Subject: Solar and battery climbing car kit

Hello,

We make the parts for school science kits, and pack them ourselves. For next year we want a four-wheel-drive climbing car that a child of about ten builds with a small screwdriver and bare hands; an adult may help with the wiring. We plan 100,000 a year. It is a cheap product. Our own toolroom and parts lines will make whatever you don't buy in, so one part used in several places is welcome.

It runs on 1.5 V, from one AA cell (IEC R6, 14.5 x 50.5 mm) or from the solar panel that we already stock: 60 x 55 x 2.5 mm, 1.5 V, 0.45 W. The child chooses sun, off or cell, and the panel must never charge the cell. It should draw no more than 1 W in a climb.

On the cell it should climb a 25 degree ramp at 0.1 m/s or more. In full sun it should run on a level floor. We want it to get over things 50 mm high: a log, a bank and a square step. The child should be able to change how high the car stands, in at least three steps and without tools, and should see how the drive reaches all four wheels.

In every stance it must stay within 260 mm long, 130 mm wide and 140 mm high. Ready to run, it should weigh 250 g at most.

Children lean on toys. Standing on the floor, it must bear 50 N on its middle or on the panel's side edge. They will also push it along while it is switched off, so it should survive 20 N at the tyres. Toy rules on lead and other harmful metals apply.

Regards,
Product manager, science kits

**Design reasoning**

**Getting a belly over 50 mm**

The obstacle decides the layout. On a flat chassis the floor of the car hangs near axle height, about 30 mm with wheels of a sensible size, and a 50 mm log strands it. So I fold the chassis into an inverted V: two frames that meet at a cross shaft, with an axle at each foot. The wheels are 59 mm over their tyres and each axle lies 85 mm from the cross shaft. With the frames sloping 46 degrees, the shaft stands 76 mm above the floor. Two 37 mm wheels on this shaft carry the middle over an edge.

Changing the slope also gives the stances. At 14, 30 and 46 degrees the car is 229, 221 and 201 mm long, and 78, 101 and 123 mm high over the panel.

**One motor, four wheels**

Two motors, one for each axle, would be simple, but their idle current hurts in the sun. The panel gives 0.45 W / 1.5 V = 0.3 A. A size 130 motor with a low-current solar winding takes 0.08 A free and gives 2 mN m for each ampere above that. One motor leaves 0.22 A for torque; two leave 0.14 A. One motor it is, driving the cross shaft.

From there the drive must travel 85 mm to each axle, in view. A round belt would need preload to pass the stalled torque, and that preload rubs in plain bearings all the time. I choose two open chains, one on each side, with equal eight-tooth sprockets of 8.15 mm pitch.

The chains settle where the frames hinge. A hinge 10 mm away from the sprocket's axis would change the distance to the axle by up to 2 x 10 x sin 16° = 5.5 mm over a swing of 32 degrees. A loop has only 2.5 mm of slack. So everything turns about the cross shaft itself, and the chains keep their length in every stance. The rear frame's brackets swing on trunnions of the gear case, clear of the turning shaft.

**The ratio**

At 250 g, a 25 degree ramp asks 2.45 N x sin 25° = 1.04 N at the tyres, or 31 mN m. The motor gives 0.65 mN m at 4,100 rpm, and I allow 50% for the gears. That needs at least 94:1. A speed of 0.1 m/s is 32 rpm, which allows at most 127:1. Four stages, 34/9, 39/11, 36/14 and 31/10, make 107:1. The cross shaft then gives 35 mN m at 38 rpm, which is 1.18 N at 0.12 m/s. Stalled, it gives 96 mN m.

The motor lies along the front frame and a crown gear turns the drive through the right angle. The other gears sit on two shafts 12.5 mm apart: an idler pin, and the cross shaft itself, where the first compound gear runs loose on a nylon bushing.

A push from outside loads the last stage far more than the motor can. 20 N at the tyres is 0.59 N m, or 63 N on the final gear's teeth. I make this stage module 0.6 and 6 mm wide, where the spur stages before it are 0.5 and 3 mm; that divides the tooth stress by 2.4. With a form factor of about 0.3 it comes to 63 / (6 x 0.6 x 0.3) = 58 MPa, close to what acetal bears. A slip clutch would protect it, but adds parts to a cheap kit, so I leave it out.

**Leaning on it**

50 N on the panel's edge acts 28 mm off centre. If the frames are pinned unequally the panel also leans, and one axle takes about 30 N, with 23 N on one wheel. The wheel's centre overhangs the bearing by 21.7 mm, so the axle sees about 510 N mm. A 2 mm round shaft would reach 650 MPa and bend. A drawn hexagon, 2.6 mm across flats, reaches about 280 MPa, near the 300 MPa or so that drawn low-carbon steel bears. The hexagon also carries torque without glue or set screws. Its price is that it runs on its corners in the eight brass eyelets.

The same 30 N tries to flatten the V with 30 N x 81 mm = 2.4 N m. A friction joint of 10 mm radius would need some 800 N of clamping, which no child's fingers give. I use an arc with holes on a 34 mm radius, three a side and 16 degrees apart, and a steel pin, the rivet, through each frame's lugs. A rivet then carries up to about 72 N. A leaf on the frame clicks into a groove in the rivet and keeps it in; I estimate 10 N to pull it out, still to be tested.

The arc also carries the panel's table, and stands on a portal whose legs reach down to the cross shaft outside the gear case.

**Making 100,000 kits**

At this volume nearly everything is injection moulded. Frames, case, portal, wheels and sprockets are ABS, which is stiff and cheap. Gears and chain links are acetal, for low friction and for the snap. Tyres are plain rings of natural rubber, 40 Shore A for grip, stretched onto their rims. One link mould makes all 58 links, one wheel serves all four corners and one sprocket serves four places. The hexagonal shafts are cut from drawn bar and the rivets are cold headed, both in unleaded steel. Motor, holder, switch, eyelets, idler pin and screws are bought.

**Leads and building order**

A three-position slide switch on the front frame connects the motor to the panel, to nothing or to the cell, so panel and cell never share a closed circuit. The cell's holder sits beside it. A tie holds leads to the left rail, away from the chain.

The gear case comes first: shafts, gears and motor go into the left half, and four screws close it. The front frame is screwed on, then the brackets and the rear frame, the switch and holder, and the arc with its rivets and portal. Axles, sprockets and chains follow. The wheels are pressed on until the shaft meets the floor of the hub, which sets the end float without a gauge. The panel, the wiring and the cell come last. For service, four screws open the case once the chains, the portal, both frames and the parts at the ends of the cross shaft are off.

**Check against the request**

- Size: met. 229 mm long at the flattest stance, 114 mm wide, 123 mm high at the steepest, where 260, 130 and 140 mm are allowed.
- Mass: 185 g by estimate, to be weighed.
- Ramp and speed: to be tested. By calculation there is 1.18 N against 1.04 N, at 0.12 m/s, but the 50% has to cover the chains and bearings too.
- Power: met on the 25 degree ramp, 0.4 A x 1.5 V = 0.6 W of the 1 W allowed. A stalled motor takes 0.96 A, or 1.4 W. The 50 mm step comes nearer to that, and its draw has to be worked out together with the new tyres.
- Sun on the level: met by calculation. 0.22 A gives 0.44 mN m, or 0.8 N at the tyres, a third of the weight of a 250 g car; rolling asks far less.
- Sun, off or cell, with no charging: met by the switch.
- 50 mm log and bank: missed. The motor's cradle hangs 32 mm above the floor even at the steepest stance, 18 mm less than the log's height, and can ground on the way down, as can the lower runs of the chains. Before release, motor, cradle and chains must sit high enough for a 50 mm log to pass under them with the front wheels down. Turned up about the cross shaft, the motor soon meets the front frame's deck, so the gear case, the deck and the path of the chains have to be laid out anew.
- 50 mm square step: missed. I estimate that it needs a tyre friction near 1.16, which smooth tyres may not reach. I count on 30 mm until it is tested. Before release, the road tyres must grip well enough to climb the 50 mm step; which rubber and tread reach that friction on the step's upright face has to be found by trial. Neither this change nor the one for the log is in the model yet: it still has the smooth tyres and the low motor, cradle and chains.
- Three stances without tools: the three slopes are met; pulling the rivets by hand is to be tested.
- Visible drive: met by the open chains. They have no tensioner, so the slack run sags.
- 50 N lean: to be tested; the axles have the least margin, so the bar's yield point must be agreed with its supplier, or the hexagon made thicker. Leaning on the panel's edge while the car hangs on its middle wheels would bend the cross shaft, which needs a thicker or harder bar against that.
- 20 N push: to be tested. A harder shove under a leaning hand can strip the last gears. That risk is still open: the slip clutch would have to remove it, as with a wider last stage the gears before it would strip instead.
- Screwdriver and hands: to be tested, above all pressing on the wheels. How the leads are fixed to the tags is left to the adult or to the packing line, and isn't settled: either you solder leads to the tags before packing, with free ends to twist together during the build, or the kit needs push-on connectors. The model has only one such twisted joint, and no connectors.
- Harmful metals: the steel of the hexagonal shafts and rivets is unleaded; the bought metal parts, above all the brass eyelets, are to be tested.
- Cost: not costed.

design.py (build123d, millimetres) builds the pieces and their assembly, and ends with product, the parts list, where each made piece names the folder of its shop programs. Its other words: bodies: what moves as one, the first standing still; joins: how the copies of a body hold; joints: a tree, each at 0 in the pose drawn; after: joints that move first; holds_by: the pair that keeps a setting, or hand, or load; lifted: off the floor for this move; flexible: thin and springy; couples: gears, screws, belts and cables; followers: pushed along until they touch; rolls: how it runs on the floor; cables: drawn only; order: each copy with the way it comes from, and how far; show: about six seconds of the product at work; comes_out: pulls right out; along: threaded on before the wire is fixed; in_place: wound, tied or threaded where it sits; limbs: a latch, tab or flap that bends as part of its piece; yearly: how many are made in a year; spec: the ratings, loads, sizes and flows of such a product; drives: what moves each axis. Part 1 of 2:

FILE: design.py
"""Solar and battery four-wheel-drive climbing car kit.

Two frames form an inverted V that is hinged on the cross shaft. In a frame's own coordinates x runs across,
u (y) along the rails away from the cross shaft, and w (z) square to the deck.
"""

import collections
import functools
import math

from build123d import *


DRAFT, ROUND_DRAFT = 0.6, 1
SHUT_OFF = 3  # draft of edges along which a mould's halves shut on each other
LEAD_IN = 0.3

# Stance
SLOPE = 38  # of each frame
TYRE_D = 59
AXLE_U, AXLE_W = 83, 18.5
WHEEL_X = 50.5
CHAIN_X = 38
END_FLOAT = 0.3

# Shafts and eyelets
HEX_AF = 2.6  # drawn hexagon bar, 3 over its corners
HEX_BORE = HEX_AF + 0.05  # gear, bushing and sprockets slide on, and lie trapped between their neighbours
CRUSH, CRUSH_RIB_D = 0.1, 0.8  # three ribs in each wheel's hub stand this far into the shaft's flats
RING_D, RING_W, RING_FROM_END = 2.2, 1, 1.5  # groove that the wheel's ribs settle into
SHAFT_L = 103
SHAFT_STEEL = "cold-heading steel C10C"  # drawn low-carbon wire, free of lead as a toy must be
SPACER_BORE = 3.2
IDLER_D, IDLER_L = 3, 28  # ISO 2338 pin
RUNNING_PLAY = 0.1
EYELET_D, EYELET_L, EYELET_BORE = 3.5, 3.5, 3.1
EYELET_RIM_D, EYELET_RIM_T = 5.5, 0.3
EYELET_SEAT, EYELET_CRUSH, EYELET_RIB_D = 3.56, 0.035, 0.5  # three fine ribs grip the eyelet, so that a thumb seats it with about 25 N

# Tapping screws
SCREW_D, SCREW_CLEAR, SCREW_PILOT = 3, 3.3, 2.3
SMALL_SCREW_D, SMALL_PILOT = 2.3, 1.8
SUNK_SCREW_D, SUNK_SCREW_L, SUNK_PILOT = 2.5, 8, 2
BOSS_D = 5.6

# Frames
FRAME_L, FRAME_X = 95.5, 28.5
RAIL_T, RAIL_LOW, RAIL_EDGE = 3, 14.5, 0.6
DECK_W, DECK_T = 24.5, 2.5
NOSE_CUT = 3.5
AXLE_BULGE_R, AXLE_PAD_R, AXLE_PAD_T, PAD_RIB_W = 5.5, 4, 1.2, 3.6
TOP_BAR_T, TOP_BAR_LOW = 2, 19
CROSS_RIB_U = 12.4  # under the deck, takes the lugs' load out to the rails
NOSE_BAR_U, NOSE_BAR_T, NOSE_BAR_LOW = 92.3, 1.7, 19.5
POCKET_X, POCKET_END = (6, 15.5), 8.5
WINDOW_U = (14, 31.5)
MID_WINDOW_X, SIDE_WINDOW_X = 9, 16
FORK_WINDOW = [(13.5, 46), (5.8, 54.5)]  # between holder and switch
REAR_WINDOW = (21, 34.5, 43)  # where the front frame has the holder's seat
BAY = [(21, 48.5), (13, 56)]  # beside the switch
STAGE_END = 66.5
RAMP = [(STAGE_END, DECK_W), (75.5, 15.5), (84, 15.5), (NOSE_BAR_U, 22)]  # top of the X brace where it dips under the axle
RAMP_T = 2.4
RAMP_EDGE = [(13, STAGE_END), (22, 74.5), (26, 75.5), (26, 78.8), (20, 78.8), (20, NOSE_BAR_U + 0.5)]
RAMP_WINDOW = [(6.5, 70.5), (13, 78.5)]
NOSE_RIB_PITCH, RIB_T = 12, 1.4
POST_X, POST_U, POST_D, POST_TOP, POST_ROOF = 20, 7, 6, 30, 1.5
LUG_X, LUG_T, LUG_R, LUG_FOOT = 2.5, 3, 4, (1, 11)
LUG_ANGLE = 9.5
GUSSET_X, GUSSET_TOP = 15, 34.5
LUG_EDGE = 0.7
CATCH_X, CATCH_T, CATCH_TOP_W = 8, 1.5, 2.6  # the gusset at the rivet's tip stands free of its lug, as a leaf spring
NOSE_W, NOSE_H, NOSE_LAND, NOSE_REACH = 1.6, 2, 0.3, 0.4  # its nose, with flanks of 45 degrees, reaches so far into the shank
CLAW_U, CLAW_PITCH, CLAWS, CLAW_ROOT, CLAW_TIP, CLAW_LAND = 46.5, 5.2, 4, 12.3, 9, 1.2

# Angle adjuster
HOLE_R, HOLE_PITCH, HOLE_MID = 34, 16, 39.5  # three holes a side
ARC_IN, ARC_OUT, ARC_TIP, ARC_END = 29, 38.5, 37, 69
ARC_T, ARC_WEB, ARC_RIM = 4.5, 2.1, 1.5
ARC_RING_D = 7.4
KEEL_Y = (4, 13)
TABLE_Z, TABLE_T, TABLE_X, TABLE_Y = 43, 2.2, 19, (-11, 19)  # carries the panel
TABLE_RIBS = [(4.5, 34), (11, 36.5)]  # place and foot of the gussets under it
PEG_D, PEG_L, PEG_Z = 2.4, 2, 28
ARC_SCREW = (-5.5, 34.5)
BEAM_Z, BEAM_TOP, BEAM_Y, BEAM_WALL = 24.5, 29.7, 2.9, 1.5
LEG_X, LEG_T, LEG_EYE_R, SHOULDER_R = FRAME_X, 3, 3.6, 2
LEG_BOSS_D, LEG_EDGE = 6, 0.8
CHEEK_T, CHEEK_TOP, CHEEK_R = 2.2, 40.6, 3.7
RIGHT_CHEEK_R = 3.1  # of its lower corner, which clears the front frame's gusset at the innermost hole
SCREW_SEAT_T, ARC_BOSS_X = 1.3, 9.3
BRACE_X, BRACE_T = 21, 1.8
RIVET_D, RIVET_L, RIVET_HEAD_D, RIVET_HEAD_T = 3, 16, 5.6, 1
RIVET_NECK_D, RIVET_NECK_L = 4, 1.8  # stops on the lug, and holds the head off it for the fingernails
RIVET_POINT, RIVET_POINT_L = 0.55, 0.9
RIVET_GROOVE_D, RIVET_GROOVE_W = 2.4, 1.2  # the catch clicks into it; a pull of about 10 N frees it
RIVET_HOLE = RIVET_D + 0.15
ARC_HOLE_D = 3.3

# Hinge brackets of the rear frame
HUB_R, HUB_L, STRAP_W, STRAP_T = 4, 6.4, 5.6, 3
TRUNNION_D, HINGE_BORE = 5.6, 5.75  # the brackets swing on the gear case's trunnions, clear of the turning shaft
FOOT_T, FOOT_W, FOOT_END, FOOT_GAP = 2, 9.2, 11.6, 0.1
CHANNEL_WALL, CHANNEL_FLARE = 1.5, (3, 7.5)  # heights between which the strap widens into the channel
HEAD_ROOM = FOOT_W - 2 * CHANNEL_WALL

# Gears. Each has teeth, module, shift and addendum; long tips keep the mesh through the bores' play
Gear = collections.namedtuple("Gear", "teeth module shift addendum")
PRESSURE, BACKLASH = 20, 0.1
MOTOR_PINION, CROWN_Z = Gear(9, 0.5, 0.45, 0.85), 34
CROWN_PINION, FIRST_WHEEL = Gear(11, 0.5, 0.45, 0.95), Gear(39, 0.5, -0.45, 1.1)
FIRST_PINION, SECOND_WHEEL = Gear(14, 0.5, 0.3, 1), Gear(36, 0.5, -0.3, 1.1)
SECOND_PINION, FINAL_WHEEL = Gear(10, 0.6, 0.35, 1), Gear(31, 0.6, 0, 1.05)
PINION_L, PINION_BORE, PINION_COLLAR = 6.7, 1.95, (6, 1)  # pressed against a flat until flush with the shaft's end
CROWN_R, CROWN_TIP, CROWN_ROOT, CROWN_DISC = (8.3, 9.7), 2, 3.1, 1.5
CROWN_BACK = 10.4  # the long hub bears on the case half that seats the motor, which sets the depth of the mesh
GEAR_FACE, FINAL_FACE, GEAR_WEB, GEAR_RIM, GEAR_HUB_D, FINAL_HUB_D = 3, 6, 1.6, 1.3, 5.6, 6.4
GATE_R, GATE_D, GATE_PIP, GATE_DIMPLE = 5.6, 0.8, 0.2, (2, 0.3)  # three pin gates in dimples, clear of the thrust faces
FIRST_X, SECOND_X = -0.5, 3.35
SPACER_L = 6.5
BUSH_D, BUSH_TAIL_D, BUSH_FLANGE = 4.3, 4.6, (6.4, 0.9)  # the first compound gear's round journal on the hexagon
STACK_PLAY, SHAFT_PLAY = 0.2, 0.3  # end play on the idler and on the cross shaft

# Motor, standard can size 130
MOTOR_D, MOTOR_FLATS, MOTOR_L, MOTOR_CAP = 20.1, 15.1, 25, 5
MOTOR_BOSS_D, MOTOR_BOSS_H, MOTOR_SHAFT_D, MOTOR_SHAFT_L = 6.1, 1.6, 2, 9
MOTOR_CAP_BOSS_D, MOTOR_CAP_BOSS_H = 10, 2.3
MOTOR_TAG_X, MOTOR_TAG_L = 6.6, 3
MOTOR_U = 26
MOTOR_RATED, MOTOR_STALL, MOTOR_RPM, GEAR_EFFICIENCY = 0.00065, 0.0018, 4100, 0.5  # N m and loaded rpm on one alkaline cell

# Gear case
CASE_X, CASE_R, CASE_WALL, CASE_STEP_U, NECK_X = 15, 12, 1.5, 18.3, 9.3
CASE_BOSS_X, STACK_X, NECK_TAPER = 16.6, 12.9, (7.2, 3.1)
IDLER_BOSS_X, IDLER_RECESS_D, IDLER_FLOOR = 17.6, 3.4, 1.2  # the idler's boss is cored from outside, down to a floor
CRADLE_PLAY = 0.1
CASE_SCREWS = [(-15.1, 0, 15), (23, 13.1, 15), (23, -13.1, 12), (44, 12.3, 12)]  # u, w, length
CASE_LUG_X = 5
CASE_PEG, CASE_PEG_D, CASE_CORNER = 10.1, 1.6, 3.4
CAN_WINDOW, NECK_WINDOW = (31.5, 8, 9), (21, 3.6, 5)  # u, length, height
FIN_U, FIN_X, FIN_LOW = 27, 12.5, -14
EAR_X = 23.5

# Wheels
TYRE_CORD = 5  # tyres are of a soft compound, 40 Shore A, for grip, and drawn as moulded; the rims stretch them by 2 to 3%
RIM_R, RIM_T, RIM_HALF, DISC_T = 25, 1.7, 3.2, 1.8
TAB_R, TAB_T, TAB_W, INNER_TAB_ANGLE = 26.5, 1, 6.5, 30
SPOKES, SPOKE_W, WINDOW_R = 6, 6.5, (12.5, 20.8)
WHEEL_HUB_D, HUB_END_X = 6, 44
HEX_TURN = 12  # of the bore against the spokes
SHAFT_TURN, FRONT_STEPS, REAR_STEPS = 15.5, 2, 0  # how the cross shaft stands, and the axles in teeth
CROWN_RING, OUTER_RING, FIN_H = (3.3, 4.5, 2.4), (6.8, 8, 0.7), 3.3  # inner radius, outer radius, height
DIMPLE_R, DIMPLE_D, WHEEL_EDGE = 21.5, 1.6, 0.4
MID_X, MID_TYRE_D, MID_CORD = 51, 37, 3.8
MID_SEAT_R, MID_FLANGE_R, MID_GROOVE, MID_BACK_T = 15.2, 16.3, 3.4, 1.4
MID_HOLE_D, MID_HOLES_ALONG, MID_HOLES_ACROSS, MID_LINE_W, MID_LINE_DEPTH = 2.5, (5, 12), 8.5, 1, 0.3

# Chains
PITCH, TEETH, LINKS = 8.15, 8, 29
TOOTH_W, TOOTH_D, TOOTH_CORE_D, SPROCKET_RIM, SPROCKET_WEB, SPROCKET_GRIP = 5.4, 4.3, 1.8, 1.5, 2, 10
TOOTH_EDGE = 0.8  # the rounded sides of teeth and rim lead in a link that comes off centre
LINK_BAR_D, LINK_PIN_D, LINK_EYE_D = 2.8, 1.8, 2.05
LINK_INSIDE, LINK_PLATE, LINK_PLAY, LINK_H, LINK_SKIRT, LINK_SHOULDER = 6, 1, 0.15, 4.2, 2.9, 2.5
LINK_SLACK = 0.05  # pulled up against the play in its eyes, a link is so much longer than the sprockets' pitch
LINK_SNAP = 0.8  # each pin reaches so far into the next link's eye
LINK_RAMP_W, LINK_RAMP_DEPTH = 2, 0.6  # ramps inside the plates, above and below each eye, let the pins spread them
CLOSING_LINK = 20  # in the slack run
LINK_CRANK = (2.9, 4.9)
TOP_SLACK = 0.15

# Electrics
CELL_D, CELL_L = 14.3, 50.3  # IEC R6 (AA)
HOLDER_U, HOLDER_L, HOLDER_B, HOLDER_H, HOLDER_FLOOR, HOLDER_END = 37.7, 57.5, 16.6, 14.5, 1.4, 1.5
HOLDER_PEG_X, HOLDER_BOSS_LOW = 15, 17.3  # two pegs keep the holder from turning on its one screw
HOLDER_SIDE_H, HOLDER_CLIP_L, HOLDER_CLIP_H = 7, 17, 11.5
CONTACT_D, CONTACT_T, CONTACT_RIVET_D, SPRING_WIRE = 7, 0.4, 4, 0.6
SWITCH_U, SWITCH_HOLES = 61, 20
SWITCH_FLANGE, SWITCH_BODY, SWITCH_SLOT = (25, 9.5, 0.5), (14.6, 7.4, 6.5), (10, 5)
SWITCH_KNOB, SWITCH_THROW, SWITCH_TAG_PITCH, SWITCH_TAG_L = (4, 4, 7), 3, 4.5, 3
KNOB_GROOVES, KNOB_GROOVE = 4, 0.3
PANEL, PANEL_EDGE = (60, 55, 2.5), 1.9
PANEL_BACK, BUS_W, SOLDER_PADS = 4, 1.5, [(-13, -20), (7, -20)]
CELLS, CELL_PITCH, CELL_GAP, CELL_SEAM = 3, 18.8, 0.5, 0.1  # the gaps between the cells lie under the resin, and are drawn as seams
PAD, PAD_CORNER = (36, 28, 1), 1
LEAD_D, LEAD_HOLE = 1.5, (5, 3)  # the hole in the holder's ends: forward and up
TIE_U, TIE_W, TIE_T, TIE_HEAD = 65, 2.5, 0.8, (3.6, 4.5, 4)
SLEEVE_AT, SLEEVE_D, SLEEVE_L = (14.5, 73.7, 20), 3.7, 7

RAIL_X = FRAME_X - RAIL_T
UNDER_DECK = DECK_W - DECK_T
APEX_Z = TYRE_D / 2 + AXLE_U * math.sin(math.radians(SLOPE)) - AXLE_W * math.cos(math.radians(SLOPE))
LUG_U, LUG_W = HOLE_R * math.sin(math.radians(LUG_ANGLE)), HOLE_R * math.cos(math.radians(LUG_ANGLE))
LEAN = SLOPE + LUG_ANGLE - HOLE_MID  # the front rivet is in the middle hole, the rear one in the last
IDLER_U = FIRST_WHEEL.module * (CROWN_PINION.teeth + FIRST_WHEEL.teeth) / 2
STEPS = [wheel.teeth / pinion.teeth for pinion, wheel in ((SECOND_PINION, FINAL_WHEEL), (FIRST_PINION, SECOND_WHEEL), (CROWN_PINION, FIRST_WHEEL))]
CROWN_STEP = CROWN_Z / MOTOR_PINION.teeth
RATIO = CROWN_STEP * math.prod(STEPS)
FINAL_X = STACK_X - SHAFT_PLAY / 2 - FINAL_FACE
BUSH_START, BUSH_SHOULDER = SHAFT_PLAY / 2 + SPACER_L - STACK_X, FIRST_X - SHAFT_PLAY / 2
IDLER_X = (STACK_X - CROWN_BACK - IDLER_L) / 2
TRUNNION_X = POST_X + HUB_L / 2 + STACK_PLAY / 2
LEG_BOSS_X = TRUNNION_X + EYELET_RIM_T + STACK_PLAY
NOSE_U = LUG_U - RIVET_D / 2 + NOSE_REACH
EYE_X = PITCH + LINK_SLACK - (LINK_EYE_D - LINK_PIN_D) / 2
PITCH_R = PITCH / 2 / math.sin(math.pi / TEETH)
HUB_START_X = FRAME_X + EYELET_RIM_T + END_FLOAT
CELL_Z = HOLDER_FLOOR + CELL_D / 2
BASE = (Align.CENTER, Align.CENTER, Align.MIN)
TOP = (Align.CENTER, Align.CENTER, Align.MAX)


def polar(radius, degrees):
    return radius * math.cos(math.radians(degrees)), radius * math.sin(math.radians(degrees))


def both_sides(points):
    """A half outline at +x, closed by its mirror image."""
    return [*points, *[(-x, y) for x, y in reversed(points)]]


def outline(points, radius=0):
    with BuildSketch() as shape:
        with BuildLine():
            Polyline(*points, close=True)
        make_face()
        if radius:
            fillet(shape.vertices(), radius)
    face = shape.sketch.face()
    return face if face.normal_at().Z > 0 else -face


def oblong(x0, x1, y0, y1, radius=0):
    return outline([(x0, y0), (x1, y0), (x1, y1), (x0, y1)], radius)


def drafted(face, z0, z1, angle=DRAFT):
    """A prism that narrows from z0 to z1."""
    with BuildPart() as prism:
        start = Pos(0, 0, z0) * face
        extrude(start if z1 > z0 else -start, abs(z1 - z0), taper=angle)
    return prism.part


def boss(diameter, z0, z1, x=0, y=0):
    """A round post that narrows from z0 to z1."""
    with BuildPart() as post:
        with Locations(Location((x, y, z0), (0 if z1 > z0 else 180, 0, 0))):
            Cone(diameter / 2, diameter / 2 - abs(z1 - z0) * math.tan(math.radians(ROUND_DRAFT)), abs(z1 - z0), align=BASE)
    return post.part


def pilot(diameter, z0, z1, entry):
    """The room of a screw's cored hole: it narrows from z0 to z1, and has a lead-in where the screw enters."""
    with BuildPart() as room:
        add(boss(diameter + abs(z1 - z0) * math.tan(math.radians(ROUND_DRAFT)), z0, z1))
        with Locations(Location((0, 0, entry), (0 if entry == min(z0, z1) else 180, 0, 0))):
            Cone(diameter / 2 + LEAD_IN, diameter / 2 - LEAD_IN, 2 * LEAD_IN, align=BASE)
    return room.part


def across(face, x0, x1):
    """A side profile (u, w), drawn out from x0 to x1."""
    with BuildPart() as prism:
        extrude(Plane.YZ.offset(x0) * face, x1 - x0, dir=(1, 0, 0))
    return prism.part


def bore(diameter, z0, z1, lead_ins=(), hexagon=False):
    """The room of a round or hexagonal hole along z, with a lead-in at the ends named."""
    with BuildPart() as room:
        with BuildSketch(Plane.XY.offset(z0)):
            RegularPolygon(diameter / 2, 6, major_radius=False) if hexagon else Circle(diameter / 2)
        extrude(amount=z1 - z0)
        mouth = diameter / 2 + LEAD_IN + 0.15 * hexagon
        depth = mouth - diameter / 2 + 0.05
        for z in lead_ins:
            with Locations(Location((0, 0, z), (0 if z == min(z0, z1) else 180, 0, 0))):
                Cone(mouth, mouth - depth, depth, align=BASE)
    return room.part


def hub_bore(z0, z1, lead_ins):
    """The room of a wheel's blind hexagon: its flats carry the torque, three crush ribs grip the shaft, and its floor is the stop."""
    with BuildPart() as room:
        add(bore(HEX_BORE, z0, z1, hexagon=True))
        with Locations((0, 0, z0)):
            with PolarLocations(HEX_AF / 2 - CRUSH + CRUSH_RIB_D / 2, 3, 90):
                Cylinder(CRUSH_RIB_D / 2, z1 - z0, align=BASE, mode=Mode.SUBTRACT)
        mouth, throat = HEX_BORE / 2 + 1.5 * LEAD_IN, HEX_AF / 2 - 2 * CRUSH
        for z in lead_ins:
            with Locations(Location((0, 0, z), (0 if z == z0 else 180, 0, 0))):
                Cone(mouth, throat, mouth - throat, align=BASE)
    return room.part


def eyelet_seat(z0, z1, lead_ins):
    """The room of an eyelet's seat along z, with its three crush ribs."""
    with BuildPart() as room:
        with BuildSketch(Plane.XY.offset(z0)):
            Circle(EYELET_SEAT / 2)
            with PolarLocations(EYELET_D / 2 - EYELET_CRUSH + EYELET_RIB_D / 2, 3, 90):
                Circle(EYELET_RIB_D / 2, mode=Mode.SUBTRACT)
        extrude(amount=z1 - z0)
        mouth, depth = EYELET_SEAT / 2 + LEAD_IN, 1.5 * LEAD_IN
        for z in lead_ins:
            with Locations(Location((0, 0, z), (0 if z == z0 else 180, 0, 0))):
                Cone(mouth, mouth - depth, depth, align=BASE)
    return room.part


def along_x(u, w):
    return Pos(0, u, w) * Location(Plane.YZ)


# ---------------------------------------------------------------- frames

def rivet_catch():
    """The gusset at +x as a leaf spring, whose nose presses into the rivet's groove."""
    inner, outer, face = CATCH_X - CATCH_TOP_W / 2, CATCH_X + CATCH_TOP_W / 2, TOP_BAR_T
    flank, under_nose = (NOSE_W - NOSE_LAND) / 2, GUSSET_TOP - NOSE_H
    foot = NOSE_W / 2 + (under_nose - DECK_W + 1) * math.tan(math.radians(SHUT_OFF))
    with BuildPart() as pad:  # draft for the core that rises under the nose
        with BuildSketch(Plane.XZ.offset(-WINDOW_U[0])):
            with Locations((CATCH_X, 0)):
                add(outline(both_sides([(foot, DECK_W - 1), (NOSE_W / 2, under_nose)])))
        extrude(amount=WINDOW_U[0])
        add(drafted(oblong(inner - 1, outer + 1, face - 1, face + 0.15), under_nose, DECK_W - 1), mode=Mode.INTERSECT)
    with BuildPart() as leaf:
        with BuildSketch(Plane.XZ.offset(-WINDOW_U[0])):
            add(outline([(inner - 1, DECK_W - 1), (GUSSET_X, DECK_W - 1), (GUSSET_X, DECK_W), (outer, GUSSET_TOP), (inner - 1, GUSSET_TOP)]))
        extrude(amount=WINDOW_U[0])
        add(drafted(oblong(inner, GUSSET_X + 1, face - CATCH_T, face), DECK_W - 1, GUSSET_TOP + 1), mode=Mode.INTERSECT)
        with BuildSketch(Plane.XY.offset(under_nose)):
            with Locations((CATCH_X, 0)):
                add(outline(both_sides([(NOSE_W / 2, face - 1), (NOSE_W / 2, NOSE_U - flank), (NOSE_LAND / 2, NOSE_U)])))
        extrude(amount=NOSE_H)
        add(pad.part)
    return leaf.part


def frame(claws, head_side):
    """head_side: 1 if the rivet comes in from +x, else -1."""
    with BuildSketch() as side:
        add(outline([(-1, DECK_W), (-1, RAIL_LOW), (FRAME_L - NOSE_CUT, RAIL_LOW), (FRAME_L + 1, RAIL_LOW + NOSE_CUT + 1), (FRAME_L + 1, DECK_W)]))
        with Locations((AXLE_U, AXLE_W)):
            Circle(AXLE_BULGE_R)
        for k in range(claws):  # teeth that catch an edge
            u, half = CLAW_U + k * CLAW_PITCH, CLAW_PITCH / 2
            add(outline([(u - half, DECK_W), (u - half, CLAW_ROOT), (u - CLAW_LAND / 2, CLAW_TIP), (u + CLAW_LAND / 2, CLAW_TIP), (u + half, CLAW_ROOT), (u + half, DECK_W)]))
    with BuildPart() as rail:
        add(drafted(oblong(RAIL_X, FRAME_X, 0, FRAME_L), DECK_W, CLAW_TIP - 1))
        fillet(rail.faces().sort_by(Axis.Z)[-1].edges().sort_by(Axis.X)[-1], RAIL_EDGE)
        add(across(side.sketch.face(), RAIL_X - 1, FRAME_X + 1), mode=Mode.INTERSECT)
    with BuildPart() as lug:
        with BuildSketch() as ear:
            with Locations((LUG_U, LUG_W)):
                Circle(LUG_R)
            add(outline([(LUG_FOOT[0], DECK_W - 1), (LUG_FOOT[1], DECK_W - 1), (LUG_U + LUG_R - 0.05, LUG_W + 0.6), (LUG_U - LUG_R + 0.05, LUG_W + 0.6)]))
        add(across(ear.sketch.face(), LUG_X - 1, LUG_X + LUG_T + 1))
        add(drafted(oblong(LUG_X, LUG_X + LUG_T, 0, WINDOW_U[0]), DECK_W - 1, LUG_W + LUG_R + 1), mode=Mode.INTERSECT)
        fillet([edge for edge in lug.faces().sort_by(Axis.X)[-1].edges() if edge.center().Z > DECK_W], LUG_EDGE)
    with BuildPart() as gusset:
        with BuildSketch(Plane.XZ.offset(-WINDOW_U[0])):
            add(outline([(LUG_X + 1, DECK_W - 1), (GUSSET_X, DECK_W - 1), (GUSSET_X, DECK_W), (LUG_X + LUG_T, GUSSET_TOP), (LUG_X + 1, GUSSET_TOP)]))
        extrude(amount=WINDOW_U[0])
        add(drafted(oblong(LUG_X + 1.5, GUSSET_X + 1, TOP_BAR_T - RIB_T, TOP_BAR_T), DECK_W - 1, GUSSET_TOP + 1), mode=Mode.INTERSECT)
    with BuildPart() as post:
        add(boss(POST_D, DECK_W - 1, POST_TOP, POST_X, POST_U))
        fillet(post.edges().group_by(Axis.Z)[-1], POST_ROOF + 0.5)
    with BuildPart() as brace:
        add(across(outline([*RAMP, (NOSE_BAR_U + 0.5, RAMP[-1][1]), *[(u + shift, w - RAMP_T) for (u, w), shift in zip(RAMP[::-1], (0.5, 0.3, -0.6, -0.6))]]), -FRAME_X, FRAME_X))
        with BuildSketch() as plan:
            add(outline(both_sides([(RAMP_EDGE[0][0], STAGE_END - 1), *RAMP_EDGE])))
            add(outline(both_sides(RAMP_WINDOW), 1), mode=Mode.SUBTRACT)
        extrude(amount=DECK_W, mode=Mode.INTERSECT)
    with BuildPart() as pad:
        with Locations(along_x(AXLE_U, AXLE_W) * Pos(0, 0, RAIL_X - AXLE_PAD_T)):
            Cylinder(AXLE_PAD_R, AXLE_PAD_T + 1, align=BASE)
        fillet(pad.edges().group_by(Axis.X)[0], 1)
        rib = oblong(RAIL_X - AXLE_PAD_T + 0.1, RAIL_X + 1.5, AXLE_U - PAD_RIB_W / 2, AXLE_U + PAD_RIB_W / 2, 1)
        add(drafted(rib, AXLE_W - AXLE_PAD_R / 2, AXLE_W - AXLE_BULGE_R + 0.5))  # runs from the pad to the rail's foot
    with BuildPart() as nose_bar:
        add(drafted(oblong(-RAIL_X - 1, RAIL_X + 1, NOSE_BAR_U, NOSE_BAR_U + NOSE_BAR_T), DECK_W, NOSE_BAR_LOW))
        fillet(nose_bar.faces().sort_by(Axis.Z)[-1].edges().filter_by(Axis.X), RAIL_EDGE)
    with BuildPart() as half:
        add([rail.part, lug.part, post.part, pad.part])
    with BuildPart() as body:
        with BuildSketch(Plane.XY.offset(DECK_W)):
            add(oblong(-RAIL_X - 1, RAIL_X + 1, 0, STAGE_END))
            add(oblong(-MID_WINDOW_X, MID_WINDOW_X, *WINDOW_U, 1), mode=Mode.SUBTRACT)
            add(outline(both_sides(FORK_WINDOW), 0.5), mode=Mode.SUBTRACT)
            for s in (-1, 1):
                add(outline([(s * x, u) for x, u in [(RAIL_X, BAY[0][1]), *BAY, (BAY[1][0], AXLE_U), (RAIL_X, AXLE_U)]], 2.5), mode=Mode.SUBTRACT)
                add(oblong(s * SIDE_WINDOW_X, s * RAIL_X, *WINDOW_U, 1), mode=Mode.SUBTRACT)
                add(oblong(s * POCKET_X[0], s * POCKET_X[1], TOP_BAR_T, POCKET_END), mode=Mode.SUBTRACT)
        extrude(amount=-DECK_T)
        add([half.part, mirror(half.part, Plane.YZ, mode=Mode.PRIVATE), brace.part])
        for piece, s in ((gusset.part, head_side), (rivet_catch(), -head_side)):
            add(piece if s > 0 else mirror(piece, Plane.YZ, mode=Mode.PRIVATE))
        add(drafted(oblong(-RAIL_X - 1, RAIL_X + 1, 0, TOP_BAR_T), DECK_W, TOP_BAR_LOW))
        add(drafted(oblong(-RAIL_X - 1, RAIL_X + 1, CROSS_RIB_U, CROSS_RIB_U + RIB_T), UNDER_DECK + 1, TOP_BAR_LOW))
        add(nose_bar.part)
        for x in (-NOSE_RIB_PITCH, 0, NOSE_RIB_PITCH):
            u, w = AXLE_U + 2.5, RAMP[2][1]
            add(across(outline([(u, w), (NOSE_BAR_U + 0.5, RAMP[3][1] - 0.5), (NOSE_BAR_U + 0.5, DECK_W - 1), (NOSE_BAR_U - 1.5, DECK_W - 1), (u, w + 2.5)]), x - RIB_T / 2, x + RIB_T / 2))
        with Locations(along_x(AXLE_U, AXLE_W)):
            add(eyelet_seat(-FRAME_X, FRAME_X, (-FRAME_X, FRAME_X)), mode=Mode.SUBTRACT)
        with Locations(along_x(LUG_U, LUG_W)):
            add(bore(RIVET_HOLE, -LUG_X - LUG_T, LUG_X + LUG_T, (head_side * (LUG_X + LUG_T),)), mode=Mode.SUBTRACT)
        with Locations((-POST_X, POST_U), (POST_X, POST_U)):
            add(pilot(SCREW_PILOT, UNDER_DECK, POST_TOP - POST_ROOF, UNDER_DECK), mode=Mode.SUBTRACT)
    return body.part


def make_front_frame():
    with BuildPart() as part:
        add(frame(0, 1))
        with Locations((0, 0, UNDER_DECK)):  # notch that takes the gear case's ears
            Box(2 * (EAR_X + 2 * FOOT_GAP), 2 * TOP_BAR_T + 1, UNDER_DECK - TOP_BAR_LOW, align=TOP, mode=Mode.SUBTRACT)
        add(boss(BOSS_D, UNDER_DECK + 1, HOLDER_BOSS_LOW, 0, HOLDER_U))
        for s in (-1, 1):
            add(boss(PEG_D, DECK_W, DECK_W + HOLDER_FLOOR - 0.2, s * HOLDER_PEG_X, HOLDER_U))
        for s in (-1, 1):
            add(boss(2 * SMALL_SCREW_D, UNDER_DECK + 1, RAIL_LOW, s * SWITCH_HOLES / 2, SWITCH_U))
        with Locations((0, SWITCH_U, DECK_W)):
            Box(SWITCH_BODY[0] + 0.4, SWITCH_BODY[1] + 0.4, DECK_T, align=TOP, mode=Mode.SUBTRACT)
        with Locations((-SWITCH_HOLES / 2, SWITCH_U), (SWITCH_HOLES / 2, SWITCH_U)):
            add(pilot(SMALL_PILOT, DECK_W, RAIL_LOW, DECK_W), mode=Mode.SUBTRACT)
        with Locations((0, HOLDER_U)):
            add(pilot(SUNK_PILOT, DECK_W, HOLDER_BOSS_LOW, DECK_W), mode=Mode.SUBTRACT)
    return part.part


def make_rear_frame():
    with BuildPart() as part:
        add(frame(CLAWS, -1))  # its deck is that of the front frame
        with BuildSketch(Plane.XY.offset(DECK_W)):
            add(oblong(-REAR_WINDOW[0], *REAR_WINDOW, 1))
        extrude(amount=-DECK_T, mode=Mode.SUBTRACT)
        with Locations((-POST_X, 0, UNDER_DECK), (POST_X, 0, UNDER_DECK)):  # notches that clock the hinge brackets
            Box(FOOT_W + 2 * FOOT_GAP, 2 * TOP_BAR_T + 1, UNDER_DECK - TOP_BAR_LOW, align=TOP, mode=Mode.SUBTRACT)
    return part.part


def bracket_pocket():
    """The inside of the hinge bracket's channel, in which the screw's head lies."""
    section = outline(both_sides([(CHANNEL_WALL / 2, CHANNEL_FLARE[0] + 2.5), (HEAD_ROOM / 2 + 0.1, CHANNEL_FLARE[1] + 1), (HEAD_ROOM / 2 + 0.1, UNDER_DECK - FOOT_T + 0.05)]))
    return Rot(0, 90, 0) * drafted(section, FOOT_END, 2 - STRAP_W / 2)


def make_hinge_bracket():
    """z along the cross shaft, x along the rear frame's rails."""
    side = outline([(-STRAP_W / 2, 0), (STRAP_W / 2, 0), (STRAP_W / 2, CHANNEL_FLARE[1] + 1.5), (FOOT_END, UNDER_DECK - FOOT_T - 1), (FOOT_END, UNDER_DECK), (-STRAP_W / 2, UNDER_DECK)])
    front = outline(both_sides([(STRAP_T / 2, 0), (STRAP_T / 2, CHANNEL_FLARE[0]), (FOOT_W / 2, CHANNEL_FLARE[1]), (FOOT_W / 2, DECK_W)]))
    with BuildPart() as part:
        for s in (-1, 1):
            add(drafted(side, 0, s * FOOT_W / 2))
        extrude(Rot(0, 90, 0) * front, 2 * FOOT_END, both=True, mode=Mode.INTERSECT)
        add(bracket_pocket(), mode=Mode.SUBTRACT)
        for s in (-1, 1):
            add(boss(2 * HUB_R, 0, s * HUB_L / 2))
        add(bore(HINGE_BORE, -HUB_L / 2, HUB_L / 2, (-HUB_L / 2, HUB_L / 2)), mode=Mode.SUBTRACT)
        with Locations(Location((POST_U, UNDER_DECK, 0), (90, 0, 0))):
            Cylinder(SCREW_CLEAR / 2, FOOT_T + 1, align=BASE, mode=Mode.SUBTRACT)
    return part.part


# ---------------------------------------------------------------- angle adjuster (z along the cross shaft, x rearward, y up)

ARC_HOLES = [polar(HOLE_R, 90 + s * (HOLE_MID + k * HOLE_PITCH)) for s in (-1, 1) for k in (-1, 0, 1)]


def arc_band(inner, outer, tip):
    knee = HOLE_MID + HOLE_PITCH
    with BuildSketch() as band:
        with BuildLine():
            ThreePointArc(polar(inner, 90 - ARC_END), (0, inner), polar(inner, 90 + ARC_END))
            top = ThreePointArc(polar(outer, 90 - knee), (0, outer), polar(outer, 90 + knee))
            for s, end in ((-1, 0), (1, 1)):
                TangentArc(top @ end, polar(tip, 90 + s * ARC_END), tangent=(top % end) * s)
                Line(polar(tip, 90 + s * ARC_END), polar(inner, 90 + s * ARC_END))
        make_face()
    return band.sketch


def table_gusset(y, foot, side):
    """Carries a load on the panel's edge from the table down into the arc."""
    with BuildPart() as gusset:
        add(across(outline([(foot, 0), (TABLE_Z - 1, 0), (TABLE_Z - 1, side * (TABLE_X - 1)), (TABLE_Z - TABLE_T, side * (TABLE_X - 1)), (foot + 0.1, side * ARC_T / 2)]), y - RIB_T, y + RIB_T))
        add(drafted(oblong(y - RIB_T / 2, y + RIB_T / 2, foot - 1, TABLE_Z), 0, side * TABLE_X), mode=Mode.INTERSECT)
    return gusset.part


def make_angle_arc():
    with BuildPart() as part:
        extrude(arc_band(ARC_IN, ARC_OUT, ARC_TIP), ARC_WEB / 2, both=True)
        with BuildSketch():
            add(arc_band(ARC_IN, ARC_OUT, ARC_TIP))
            add(arc_band(ARC_IN - 1, ARC_OUT - ARC_RIM, ARC_TIP - ARC_RIM), mode=Mode.SUBTRACT)
            with Locations(*ARC_HOLES):
                Circle(ARC_RING_D / 2)
            with Locations(ARC_SCREW, (0, PEG_Z)):
                Circle(BOSS_D / 2)
            add(oblong(-BEAM_Y / 2, BEAM_Y / 2, PEG_Z, TABLE_Z - 1))
        extrude(amount=ARC_T / 2, both=True)
        with BuildSketch():  # keel between the portal's halves, and the web under the table
            add(outline(both_sides([(KEEL_Y[0], BEAM_Z), (KEEL_Y[1], ARC_IN - 2.5), (KEEL_Y[1], ARC_IN + 2)])))
            add(outline([(TABLE_Y[0] + 1, ARC_OUT - 3), (KEEL_Y[1], ARC_OUT - 3), (TABLE_Y[1] - 1, TABLE_Z - TABLE_T), (TABLE_Y[1] - 1, TABLE_Z - 1), (TABLE_Y[0] + 1, TABLE_Z - 1)]))
        extrude(amount=ARC_WEB / 2, both=True)
        for s in (-1, 1):
            add(drafted(oblong(*TABLE_Y, TABLE_Z - TABLE_T, TABLE_Z), 0, s * TABLE_X))
            add([table_gusset(y, foot, s) for y, foot in TABLE_RIBS])
        for diameter, places in ((ARC_HOLE_D, ARC_HOLES), (SCREW_CLEAR, [ARC_SCREW]), (PEG_D + 0.1, [(0, PEG_Z)])):
            with Locations(*places):
                add(bore(diameter, -ARC_T / 2, ARC_T / 2, (-ARC_T / 2, ARC_T / 2)), mode=Mode.SUBTRACT)
    return part.part


def portal_half(corner_r):
    inner, leg = ARC_T / 2, LEG_X - LEG_T
    narrow = (LEG_X - inner) * math.tan(math.radians(DRAFT))
    with BuildPart() as brace:
        with BuildSketch(Plane.YZ):
            add(outline([(BEAM_TOP - 1, inner), (CHEEK_TOP, inner), (CHEEK_TOP, inner + CHEEK_T), (BEAM_TOP - 1, BRACE_X + 1)]))
        extrude(amount=BRACE_T, both=True)
        add(drafted(oblong(-BRACE_T / 2, BRACE_T / 2, BEAM_Z, CHEEK_TOP + 1), inner, LEG_X), mode=Mode.INTERSECT)
    with BuildPart() as upright:
        with BuildSketch(Plane.XY.offset(leg)):
            with BuildLine():
                eye = ThreePointArc(polar(LEG_EYE_R, 178), (0, -LEG_EYE_R), polar(LEG_EYE_R, 2))
                Polyline(eye @ 1, (BEAM_Y - narrow, BEAM_Z), (narrow - BEAM_Y, BEAM_Z), eye @ 0)
            make_face()
        extrude(amount=LEG_T, dir=(0, 0, 1))
        fillet(upright.edges().group_by(Axis.Z)[-1].sort_by(Axis.Y)[:-1], LEG_EDGE)
    with BuildPart() as part:
        with BuildSketch() as front:
            add(outline([(BEAM_Z - 2, inner), (BEAM_TOP + narrow, inner), (BEAM_TOP, LEG_X), (BEAM_Z - 2, LEG_X)]))
            fillet(front.vertices().sort_by_distance((BEAM_TOP, LEG_X))[0], SHOULDER_R)
        add(across(front.sketch.face(), -BEAM_Y, BEAM_Y))
        add(drafted(oblong(-BEAM_Y, BEAM_Y, 0, CHEEK_TOP), inner, LEG_X), mode=Mode.INTERSECT)
        fillet([edge for edge in part.edges() if abs(edge.center().X) > 1 and edge.center().Y > BEAM_Z and edge.center().Z > inner + 1], LEG_EDGE)
        with BuildSketch(Plane.XY.offset(inner)):
            add(oblong(-BEAM_Y - 1, BEAM_Y + 1, BEAM_Z - 4, BEAM_Z + narrow))
        extrude(amount=leg - inner, taper=DRAFT, mode=Mode.SUBTRACT)
        add(upright.part)
        add(boss(LEG_BOSS_D, leg + 0.5, LEG_BOSS_X))
        with BuildSketch(Plane.XY.offset(inner)):
            add(oblong(ARC_SCREW[0], BEAM_Y, BEAM_TOP - 1, CHEEK_TOP))
            add(oblong(ARC_SCREW[0] - CHEEK_R, ARC_SCREW[0], ARC_SCREW[1], CHEEK_TOP))
            with Locations(ARC_SCREW):
                Circle(corner_r)
            add(oblong(-BEAM_Y + 0.5, BEAM_Y - 0.5, PEG_Z - PEG_D / 2 - 0.3, BEAM_TOP))
        extrude(amount=CHEEK_T)
        add(brace.part)
        add(drafted(oblong(BEAM_WALL - BEAM_Y, BEAM_Y - BEAM_WALL, BEAM_Z - 2, PEG_Z - PEG_D / 2), inner, leg), mode=Mode.SUBTRACT)  # channel
        with Locations((0, PEG_Z, inner)):
            Cylinder(PEG_D / 2, PEG_L, align=TOP)
        chamfer(part.edges().group_by(Axis.Z)[0], LEAD_IN)
        add(eyelet_seat(LEG_BOSS_X, LEG_X, (LEG_X,)), mode=Mode.SUBTRACT)
    return part.part


def make_left_portal_half():
    with BuildPart() as part:
        add(portal_half(CHEEK_R))
        with Locations((*ARC_SCREW, ARC_T / 2)):
            Cylinder(SCREW_CLEAR / 2, CHEEK_T, align=BASE, mode=Mode.SUBTRACT)
        with Locations((*ARC_SCREW, ARC_T / 2 + SCREW_SEAT_T)):
            Cylinder(SCREW_D, CHEEK_T, align=BASE, mode=Mode.SUBTRACT)
    return part.part


def make_right_portal_half():
    with BuildPart() as part:
        add(mirror(portal_half(RIGHT_CHEEK_R), Plane.XY, mode=Mode.PRIVATE))
        add(boss(BOSS_D, -ARC_T / 2 - 1, -ARC_BOSS_X, *ARC_SCREW))
        with Locations(ARC_SCREW):
            add(pilot(SCREW_PILOT, -ARC_T / 2, -ARC_BOSS_X, -ARC_T / 2), mode=Mode.SUBTRACT)
    return part.part


RIVET_GROOVE_Z = -(LUG_X + LUG_T + CATCH_X)


def make_rivet():
    """The neck's shoulder lies on z = 0."""
    with BuildPart() as part:
        Cylinder(RIVET_D / 2, RIVET_L - RIVET_POINT_L, align=TOP)
        with Locations((0, 0, -RIVET_L)):
            Cone(RIVET_D / 2 - RIVET_POINT, RIVET_D / 2, RIVET_POINT_L, align=BASE)
        Cylinder(RIVET_NECK_D / 2, RIVET_NECK_L, align=BASE)
        with Locations((0, 0, RIVET_NECK_L)):
            Cylinder(RIVET_HEAD_D / 2, RIVET_HEAD_T, align=BASE)
        fillet(part.edges().group_by(Axis.Z)[-1], LEAD_IN)
        with BuildSketch(Plane.XZ):
            add(oblong(RIVET_GROOVE_D / 2, RIVET_D, RIVET_GROOVE_Z - RIVET_GROOVE_W / 2, RIVET_GROOVE_Z + RIVET_GROOVE_W / 2))
        revolve(axis=Axis.Z, mode=Mode.SUBTRACT)
    return part.part


# ---------------------------------------------------------------- gearbox (z along the shafts, x = u, y = w)

def octagon(u0, u1, w, rear, front):
    return outline([(u0, rear - w), (u0 + rear, -w), (u1 - front[0], -w), (u1, front[1] - w), (u1, w - front[1]), (u1 - front[0], w), (u0 + rear, w), (u0, w - rear)])


def case_windows():
    with BuildPart() as windows:
        for (u, length, height), z in ((CAN_WINDOW, MOTOR_D / 2 - 2), (NECK_WINDOW, NECK_X - 2)):
            add(drafted(oblong(u - length / 2, u + length / 2, -height / 2, height / 2, 0.5), CASE_X, z))
    return windows.part


def tag_slot():
    """Takes the boss of the motor's end cap, and lets its tags out of the case."""
    motor_end, half = MOTOR_U + MOTOR_L, MOTOR_CAP_BOSS_D / 2 + 2 * CRADLE_PLAY
    return drafted(oblong(motor_end - 1, motor_end + 2 * CASE_WALL, -half, half), 0, MOTOR_TAG_X + 1.5, SHUT_OFF)


def case_half(lug_heights, idler_seat, idler_end):
    """idler_seat: how far the boss that the idler's gears run against lies from the seam; idler_end: and the shaft's end."""
    cradle_r, cradle_h = MOTOR_D / 2 + CRADLE_PLAY, MOTOR_FLATS / 2 + CRADLE_PLAY
    motor_end, inner = MOTOR_U + MOTOR_L, CASE_R - CASE_WALL
    motor_axis = Location((MOTOR_U, 0, 0), (0, 90, 0))
    with BuildPart() as cradle:
        add(drafted(oblong(MOTOR_U - CASE_WALL, motor_end + CASE_WALL, -cradle_h - CASE_WALL, cradle_h + CASE_WALL), 0, CASE_X))
        with Locations(motor_axis):
            Cylinder(cradle_r + CASE_WALL, 3 * MOTOR_L, mode=Mode.INTERSECT)
    with BuildPart() as motor_room:
        add(drafted(oblong(MOTOR_U - CRADLE_PLAY, motor_end + 2 * CRADLE_PLAY, -cradle_h, cradle_h), 0, CASE_X))
        with Locations(motor_axis):
            Cylinder(cradle_r, 3 * MOTOR_L, mode=Mode.INTERSECT)
    with BuildPart() as webs:
        for u in (POST_U - HEAD_ROOM / 2 - CASE_WALL, POST_U + HEAD_ROOM / 2):
            add(drafted(oblong(u, u + CASE_WALL, CASE_R - 1, UNDER_DECK - 1), 0, EAR_X))
        add(across(outline([(0, 0), (DECK_W, 0), (DECK_W, EAR_X), (UNDER_DECK - 2 * FOOT_T, EAR_X), (CASE_R, CASE_X - 0.5), (0, CASE_X - 0.5)]), 0, 2 * FOOT_END), mode=Mode.INTERSECT)
    with BuildPart() as part:
        add(drafted(oblong(-CASE_R, CASE_STEP_U, -CASE_R, CASE_R, 2), 0, CASE_X))
        add(drafted(octagon(IDLER_U, MOTOR_U - 0.5, CASE_R - 0.2, 1, NECK_TAPER), 0, NECK_X))
        add(cradle.part)
        add(drafted(oblong(FIN_U - RIB_T / 2, FIN_U + RIB_T / 2, FIN_LOW, 2 - cradle_h), 0, FIN_X))
        add(boss(2 * HUB_R, CASE_X - 1, CASE_BOSS_X))
        with BuildSketch(Plane.XY.offset(CASE_BOSS_X)):
            Circle(TRUNNION_D / 2)
        extrude(amount=TRUNNION_X - CASE_BOSS_X, taper=DRAFT)
        add(boss(BOSS_D, CASE_X - 1, IDLER_BOSS_X, IDLER_U))
        for (u, w, _), height in zip(CASE_SCREWS, lug_heights):
            inward = (BOSS_D / 2 + 1, 0) if u < 0 else (0, -math.copysign(BOSS_D / 2 + 1, w))
            add(boss(BOSS_D, 0, height, u, w))
            add(drafted(Pos(u + inward[0] * 0.6, w + inward[1] * 0.6) * oblong(-BOSS_D / 2 + 0.3, BOSS_D / 2 - 0.3, -BOSS_D / 2 + 0.3, BOSS_D / 2 - 0.3), 0, min(height, NECK_X - 2)))
        # two gussets and the ear that the front frame is screwed to
        add(webs.part)
        add(drafted(oblong(0, FOOT_END + 0.3, UNDER_DECK - FOOT_T - POST_X * math.tan(math.radians(DRAFT)), DECK_W), 0, EAR_X))
        with Locations(Location((POST_U, UNDER_DECK, POST_X), (90, 0, 0))):
            Box(4 * FOOT_END, 4 * EAR_X, DECK_T + 1, align=TOP, mode=Mode.SUBTRACT)
            Cylinder(SCREW_CLEAR / 2, FOOT_T + 1, align=BASE, mode=Mode.SUBTRACT)
        # the inside
        add(drafted(octagon(-inner, CASE_STEP_U - CASE_WALL, inner, CASE_CORNER, (0.3, 0.3)), 0, CASE_X - CASE_WALL), mode=Mode.SUBTRACT)
        add(drafted(octagon(IDLER_U, MOTOR_U - 0.5 - CASE_WALL, inner - 0.2, 1, (NECK_TAPER[0] - 1.1, NECK_TAPER[1] - 0.5)), 0, NECK_X - CASE_WALL), mode=Mode.SUBTRACT)
        add(motor_room.part, mode=Mode.SUBTRACT)
        for u, seat in ((0, STACK_X), (IDLER_U, idler_seat)):
            add(boss(BOSS_D, CASE_X - 1, seat, u))
        add(boss(IDLER_RECESS_D, IDLER_BOSS_X, idler_end + STACK_PLAY + IDLER_FLOOR, IDLER_U), mode=Mode.SUBTRACT)
        add(boss(EYELET_SEAT + LEAD_IN / 2, STACK_X, TRUNNION_X - EYELET_L), mode=Mode.SUBTRACT)
        add(eyelet_seat(TRUNNION_X - EYELET_L, TRUNNION_X, (TRUNNION_X,)), mode=Mode.SUBTRACT)
        with Locations((IDLER_U, 0)):
            add(bore(IDLER_D + 0.05, idler_seat, idler_end + STACK_PLAY, (idler_seat,)), mode=Mode.SUBTRACT)
        with Locations(motor_axis):
            Cylinder(MOTOR_BOSS_D / 2 + 0.05, 2 * (CASE_WALL + 1), mode=Mode.SUBTRACT)
        add([tag_slot(), case_windows()], mode=Mode.SUBTRACT)
    return part.part


def make_right_case_half():
    with BuildPart() as part:
        add(case_half([CASE_LUG_X for _ in CASE_SCREWS], STACK_X, IDLER_X + IDLER_L))
        with Locations(*[(u, w) for u, w, _ in CASE_SCREWS]):
            add(bore(SCREW_CLEAR, 0, CASE_LUG_X), mode=Mode.SUBTRACT)
        with Locations((-CASE_PEG, -CASE_PEG), (-CASE_PEG, CASE_PEG)):
            add(bore(CASE_PEG_D + 0.1, 0, PEG_L + 0.5), mode=Mode.SUBTRACT)
    return part.part


def make_left_case_half():
    heights = [length - CASE_LUG_X + 0.5 for _, _, length in CASE_SCREWS]
    with BuildPart() as half:
        add(case_half(heights, CROWN_BACK, -IDLER_X))
        for (u, w, _), height in zip(CASE_SCREWS, heights):
            with Locations((u, w)):
                add(pilot(SCREW_PILOT, 0, height, 0), mode=Mode.SUBTRACT)
        with Locations((-CASE_PEG, -CASE_PEG), (-CASE_PEG, CASE_PEG)):
            Cylinder(CASE_PEG_D / 2, PEG_L, align=TOP)
        chamfer(half.edges().group_by(Axis.Z)[0], LEAD_IN)
    with BuildPart() as part:
        add(mirror(half.part, Plane.XY, mode=Mode.PRIVATE))
    return part.part


def half_tooth(gear, radius):
    """Half the angle that an involute tooth fills at that radius."""
    involute = lambda angle: math.tan(angle) - angle
    pressure, pitch_r = math.radians(PRESSURE), gear.module * gear.teeth / 2
    thick = gear.module * (math.pi / 2 + 2 * gear.shift * math.tan(pressure)) - BACKLASH / 2
    return thick / 2 / pitch_r + involute(pressure) - involute(math.acos(min(pitch_r * math.cos(pressure) / radius, 1)))


def root_radius(gear):
    return gear.module * (gear.teeth / 2 + gear.shift - 1.25)

@functools.cache
def gear_outline(gear, gap_at=None):
    """A tooth lies on +x, or a gap at that angle."""
    pitch_r, root = gear.module * gear.teeth / 2, root_radius(gear)
    tip = pitch_r + gear.module * (gear.addendum + gear.shift)
    start = max(pitch_r * math.cos(math.radians(PRESSURE)), root + 0.05)
    at = lambda side, r: polar(r, side * math.degrees(half_tooth(gear, r)))
    with BuildSketch() as tooth:
        with BuildLine():
            for side in (-1, 1):
                ThreePointArc(at(side, start), at(side, (start + tip) / 2), at(side, tip))
            Line(at(-1, tip), at(1, tip))
            Polyline(at(-1, start), at(-1, root - 0.1), at(1, root - 0.1), at(1, start))
        make_face()
    with BuildSketch() as toothed:
        Circle(root)
        with PolarLocations(0, gear.teeth, 0 if gap_at is None else gap_at + 180 / gear.teeth):
            add(tooth.sketch)
    return toothed.sketch


def make_motor_pinion():
    with BuildPart() as part:
        extrude(gear_outline(MOTOR_PINION), PINION_L)
        Cylinder(PINION_COLLAR[0] / 2, PINION_COLLAR[1], align=BASE)  # takes the gate, off the teeth
        add(bore(PINION_BORE, 0, PINION_L, (0,)), mode=Mode.SUBTRACT)
    return part.part


def crown_section(radius):
    """A crown tooth, cut at that radius: the rack that mates with the motor pinion there."""
    rolling = radius / CROWN_STEP
    flank = math.tan(math.acos(MOTOR_PINION.module * MOTOR_PINION.teeth / 2 * math.cos(math.radians(PRESSURE)) / rolling))
    half = math.pi * radius / CROWN_Z - rolling * half_tooth(MOTOR_PINION, rolling) - BACKLASH / 2
    return Plane.YZ.offset(radius) * outline(both_sides([(half + (depth - rolling) * flank, -depth) for depth in (CROWN_ROOT, CROWN_TIP)]))


def make_crown_gear():
    front = SECOND_X - STACK_PLAY / 2
    with BuildPart() as tooth:
        loft([crown_section(radius) for radius in (CROWN_R[0], CROWN_R[1] - 0.1)], ruled=True)
    with BuildPart() as part:
        with Locations((0, 0, -CROWN_ROOT)):
            Cylinder(CROWN_R[1], CROWN_DISC, align=TOP)
        add(boss(GEAR_HUB_D + 0.4, -CROWN_ROOT - CROWN_DISC, -CROWN_BACK))
        with PolarLocations(0, CROWN_Z, 180 / CROWN_Z):
            add(tooth.part)
        extrude(Pos(0, 0, -CROWN_ROOT) * gear_outline(CROWN_PINION, 180), CROWN_ROOT + front)
        add(bore(IDLER_D + RUNNING_PLAY, -CROWN_BACK, front, (-CROWN_BACK,)), mode=Mode.SUBTRACT)
    return part.part


def spur_wheel(gear, face):
    """A toothed rim on a web that lies on z = 0 and is gated there."""
    with BuildPart() as wheel:
        extrude(gear_outline(gear), face)
        add(boss(2 * (root_radius(gear) - GEAR_RIM), face, GEAR_WEB), mode=Mode.SUBTRACT)
        with PolarLocations(GATE_R, 3):
            Cylinder(GATE_DIMPLE[0] / 2, GATE_DIMPLE[1], align=BASE, mode=Mode.SUBTRACT)
            with Locations((0, 0, GATE_DIMPLE[1])):
                Cylinder(GATE_D / 2, GATE_PIP, align=TOP)
    return wheel.part


def compound_gear(wheel, pinion, gap_at, journal, length):
    with BuildPart() as part:
        add(spur_wheel(wheel, GEAR_FACE))
        extrude(Pos(0, 0, GEAR_WEB) * gear_outline(pinion, gap_at), length - GEAR_WEB)
        add(bore(journal + RUNNING_PLAY, 0, length, (0,)), mode=Mode.SUBTRACT)
    return part.part


def make_compound_gear():
    """Runs on the bushing."""
    return compound_gear(FIRST_WHEEL, FIRST_PINION, 0, BUSH_D, FINAL_X - SHAFT_PLAY / 2 - FIRST_X)


def make_second_compound_gear():
    """Runs on the idler shaft."""
    return compound_gear(SECOND_WHEEL, SECOND_PINION, 180, IDLER_D, STACK_X - STACK_PLAY / 2 - SECOND_X)


def make_final_gear():
    with BuildPart() as part:
        add(spur_wheel(FINAL_WHEEL, FINAL_FACE))
        add(boss(FINAL_HUB_D, GEAR_WEB, FINAL_FACE))
        add(bore(HEX_BORE, 0, FINAL_FACE, (0,), hexagon=True), mode=Mode.SUBTRACT)
    return part.part


def sleeve(diameter, length):
    with BuildPart() as part:
        add(boss(diameter, 0, length))
        add(boss(SPACER_BORE + 2 * length * math.tan(math.radians(ROUND_DRAFT)), 0, length), mode=Mode.SUBTRACT)
        chamfer(part.faces().sort_by(Axis.Z)[-1].inner_wires().edges(), LEAD_IN)
    return part.part


def make_gear_spacer():
    return sleeve(WHEEL_HUB_D, SPACER_L)


def make_bushing():
    """Turns with the hexagon. The first compound gear runs on it, between the flange, whose face lies on z = 0, and the final gear."""
    tail, tip = BUSH_START - BUSH_SHOULDER, FINAL_X - BUSH_SHOULDER
    with BuildPart() as part:
        Cylinder(BUSH_D / 2, tip, align=BASE)
        chamfer(part.edges().group_by(Axis.Z)[-1], LEAD_IN, LEAD_IN / 2)
        Cylinder(BUSH_FLANGE[0] / 2, BUSH_FLANGE[1], align=TOP)
        add(boss(BUSH_TAIL_D, -BUSH_FLANGE[1], tail))
        add(bore(HEX_BORE, tail, tip, (tail,), hexagon=True), mode=Mode.SUBTRACT)
    return part.part


def make_idler_shaft():
    with BuildPart() as part:
        Cylinder(IDLER_D / 2, IDLER_L, align=BASE)
        chamfer(part.edges().filter_by(GeomType.CIRCLE), LEAD_IN)
    return part.part


def make_hex_shaft():
    with BuildPart() as part:
        with BuildSketch():
            RegularPolygon(HEX_AF / 2, 6, major_radius=False)
        extrude(amount=SHAFT_L / 2, both=True)
        with BuildSketch(Plane.XZ):
            end = HEX_AF / 2 - LEAD_IN
            add(outline([(0, -SHAFT_L / 2), (end, -SHAFT_L / 2), (end + 1, 1 - SHAFT_L / 2), (end + 1, SHAFT_L / 2 - 1), (end, SHAFT_L / 2), (0, SHAFT_L / 2)]))
        revolve(axis=Axis.Z, mode=Mode.INTERSECT)
        with BuildSketch(Plane.XZ):
            for s in (-1, 1):
                add(oblong(RING_D / 2, HEX_AF, s * (SHAFT_L / 2 - RING_FROM_END), s * (SHAFT_L / 2 - RING_FROM_END - RING_W)))
        revolve(axis=Axis.Z, mode=Mode.SUBTRACT)
    return part.part


def make_eyelet():
    with BuildPart() as part:
        Cylinder(EYELET_RIM_D / 2, EYELET_RIM_T, align=BASE)
        Cylinder(EYELET_D / 2, EYELET_L - EYELET_RIM_T, align=TOP)
        Cylinder(EYELET_BORE / 2, 2 * EYELET_L, mode=Mode.SUBTRACT)
    return part.part


def make_motor():
    with BuildPart() as part:
        for top, length, inset in ((0, MOTOR_L - MOTOR_CAP, 0), (MOTOR_CAP - MOTOR_L, MOTOR_CAP, 1)):  # can, then brush cap
            with BuildSketch(Plane.XY.offset(top)):
                Circle((MOTOR_D - inset) / 2)
                Rectangle(MOTOR_D, MOTOR_FLATS - inset, mode=Mode.INTERSECT)
            extrude(amount=-length)
        fillet(part.faces().sort_by(Axis.Z)[-1].edges(), 0.9)
        Cylinder(MOTOR_BOSS_D / 2, MOTOR_BOSS_H, align=BASE)
        Cylinder(MOTOR_SHAFT_D / 2 + 0.02, 2 * MOTOR_BOSS_H + 2, mode=Mode.SUBTRACT)
        with Locations((0, 0, -MOTOR_L)):
            Cylinder(MOTOR_CAP_BOSS_D / 2, MOTOR_CAP_BOSS_H, align=TOP)
            with Locations((-MOTOR_TAG_X, 0), (MOTOR_TAG_X, 0)):
                Box(0.4, 2, MOTOR_TAG_L, align=TOP)
    return part.part


def make_motor_shaft():
    with BuildPart() as part:
        with Locations((0, 0, MOTOR_SHAFT_L)):
            Cylinder(MOTOR_SHAFT_D / 2, MOTOR_SHAFT_L + MOTOR_BOSS_H + 0.9, align=TOP)
        chamfer(part.edges().group_by(Axis.Z)[-1], 0.2)
    return part.part


# ---------------------------------------------------------------- wheels and chains (z outward along the shaft)

def sector(r0, r1, angle):
    with BuildSketch() as shape:
        Circle(r1)
        Circle(r0, mode=Mode.SUBTRACT)
        add(outline([(0, 0), polar(3 * r1, -angle / 2), polar(3 * r1, angle / 2)]), mode=Mode.INTERSECT)
    return shape.sketch
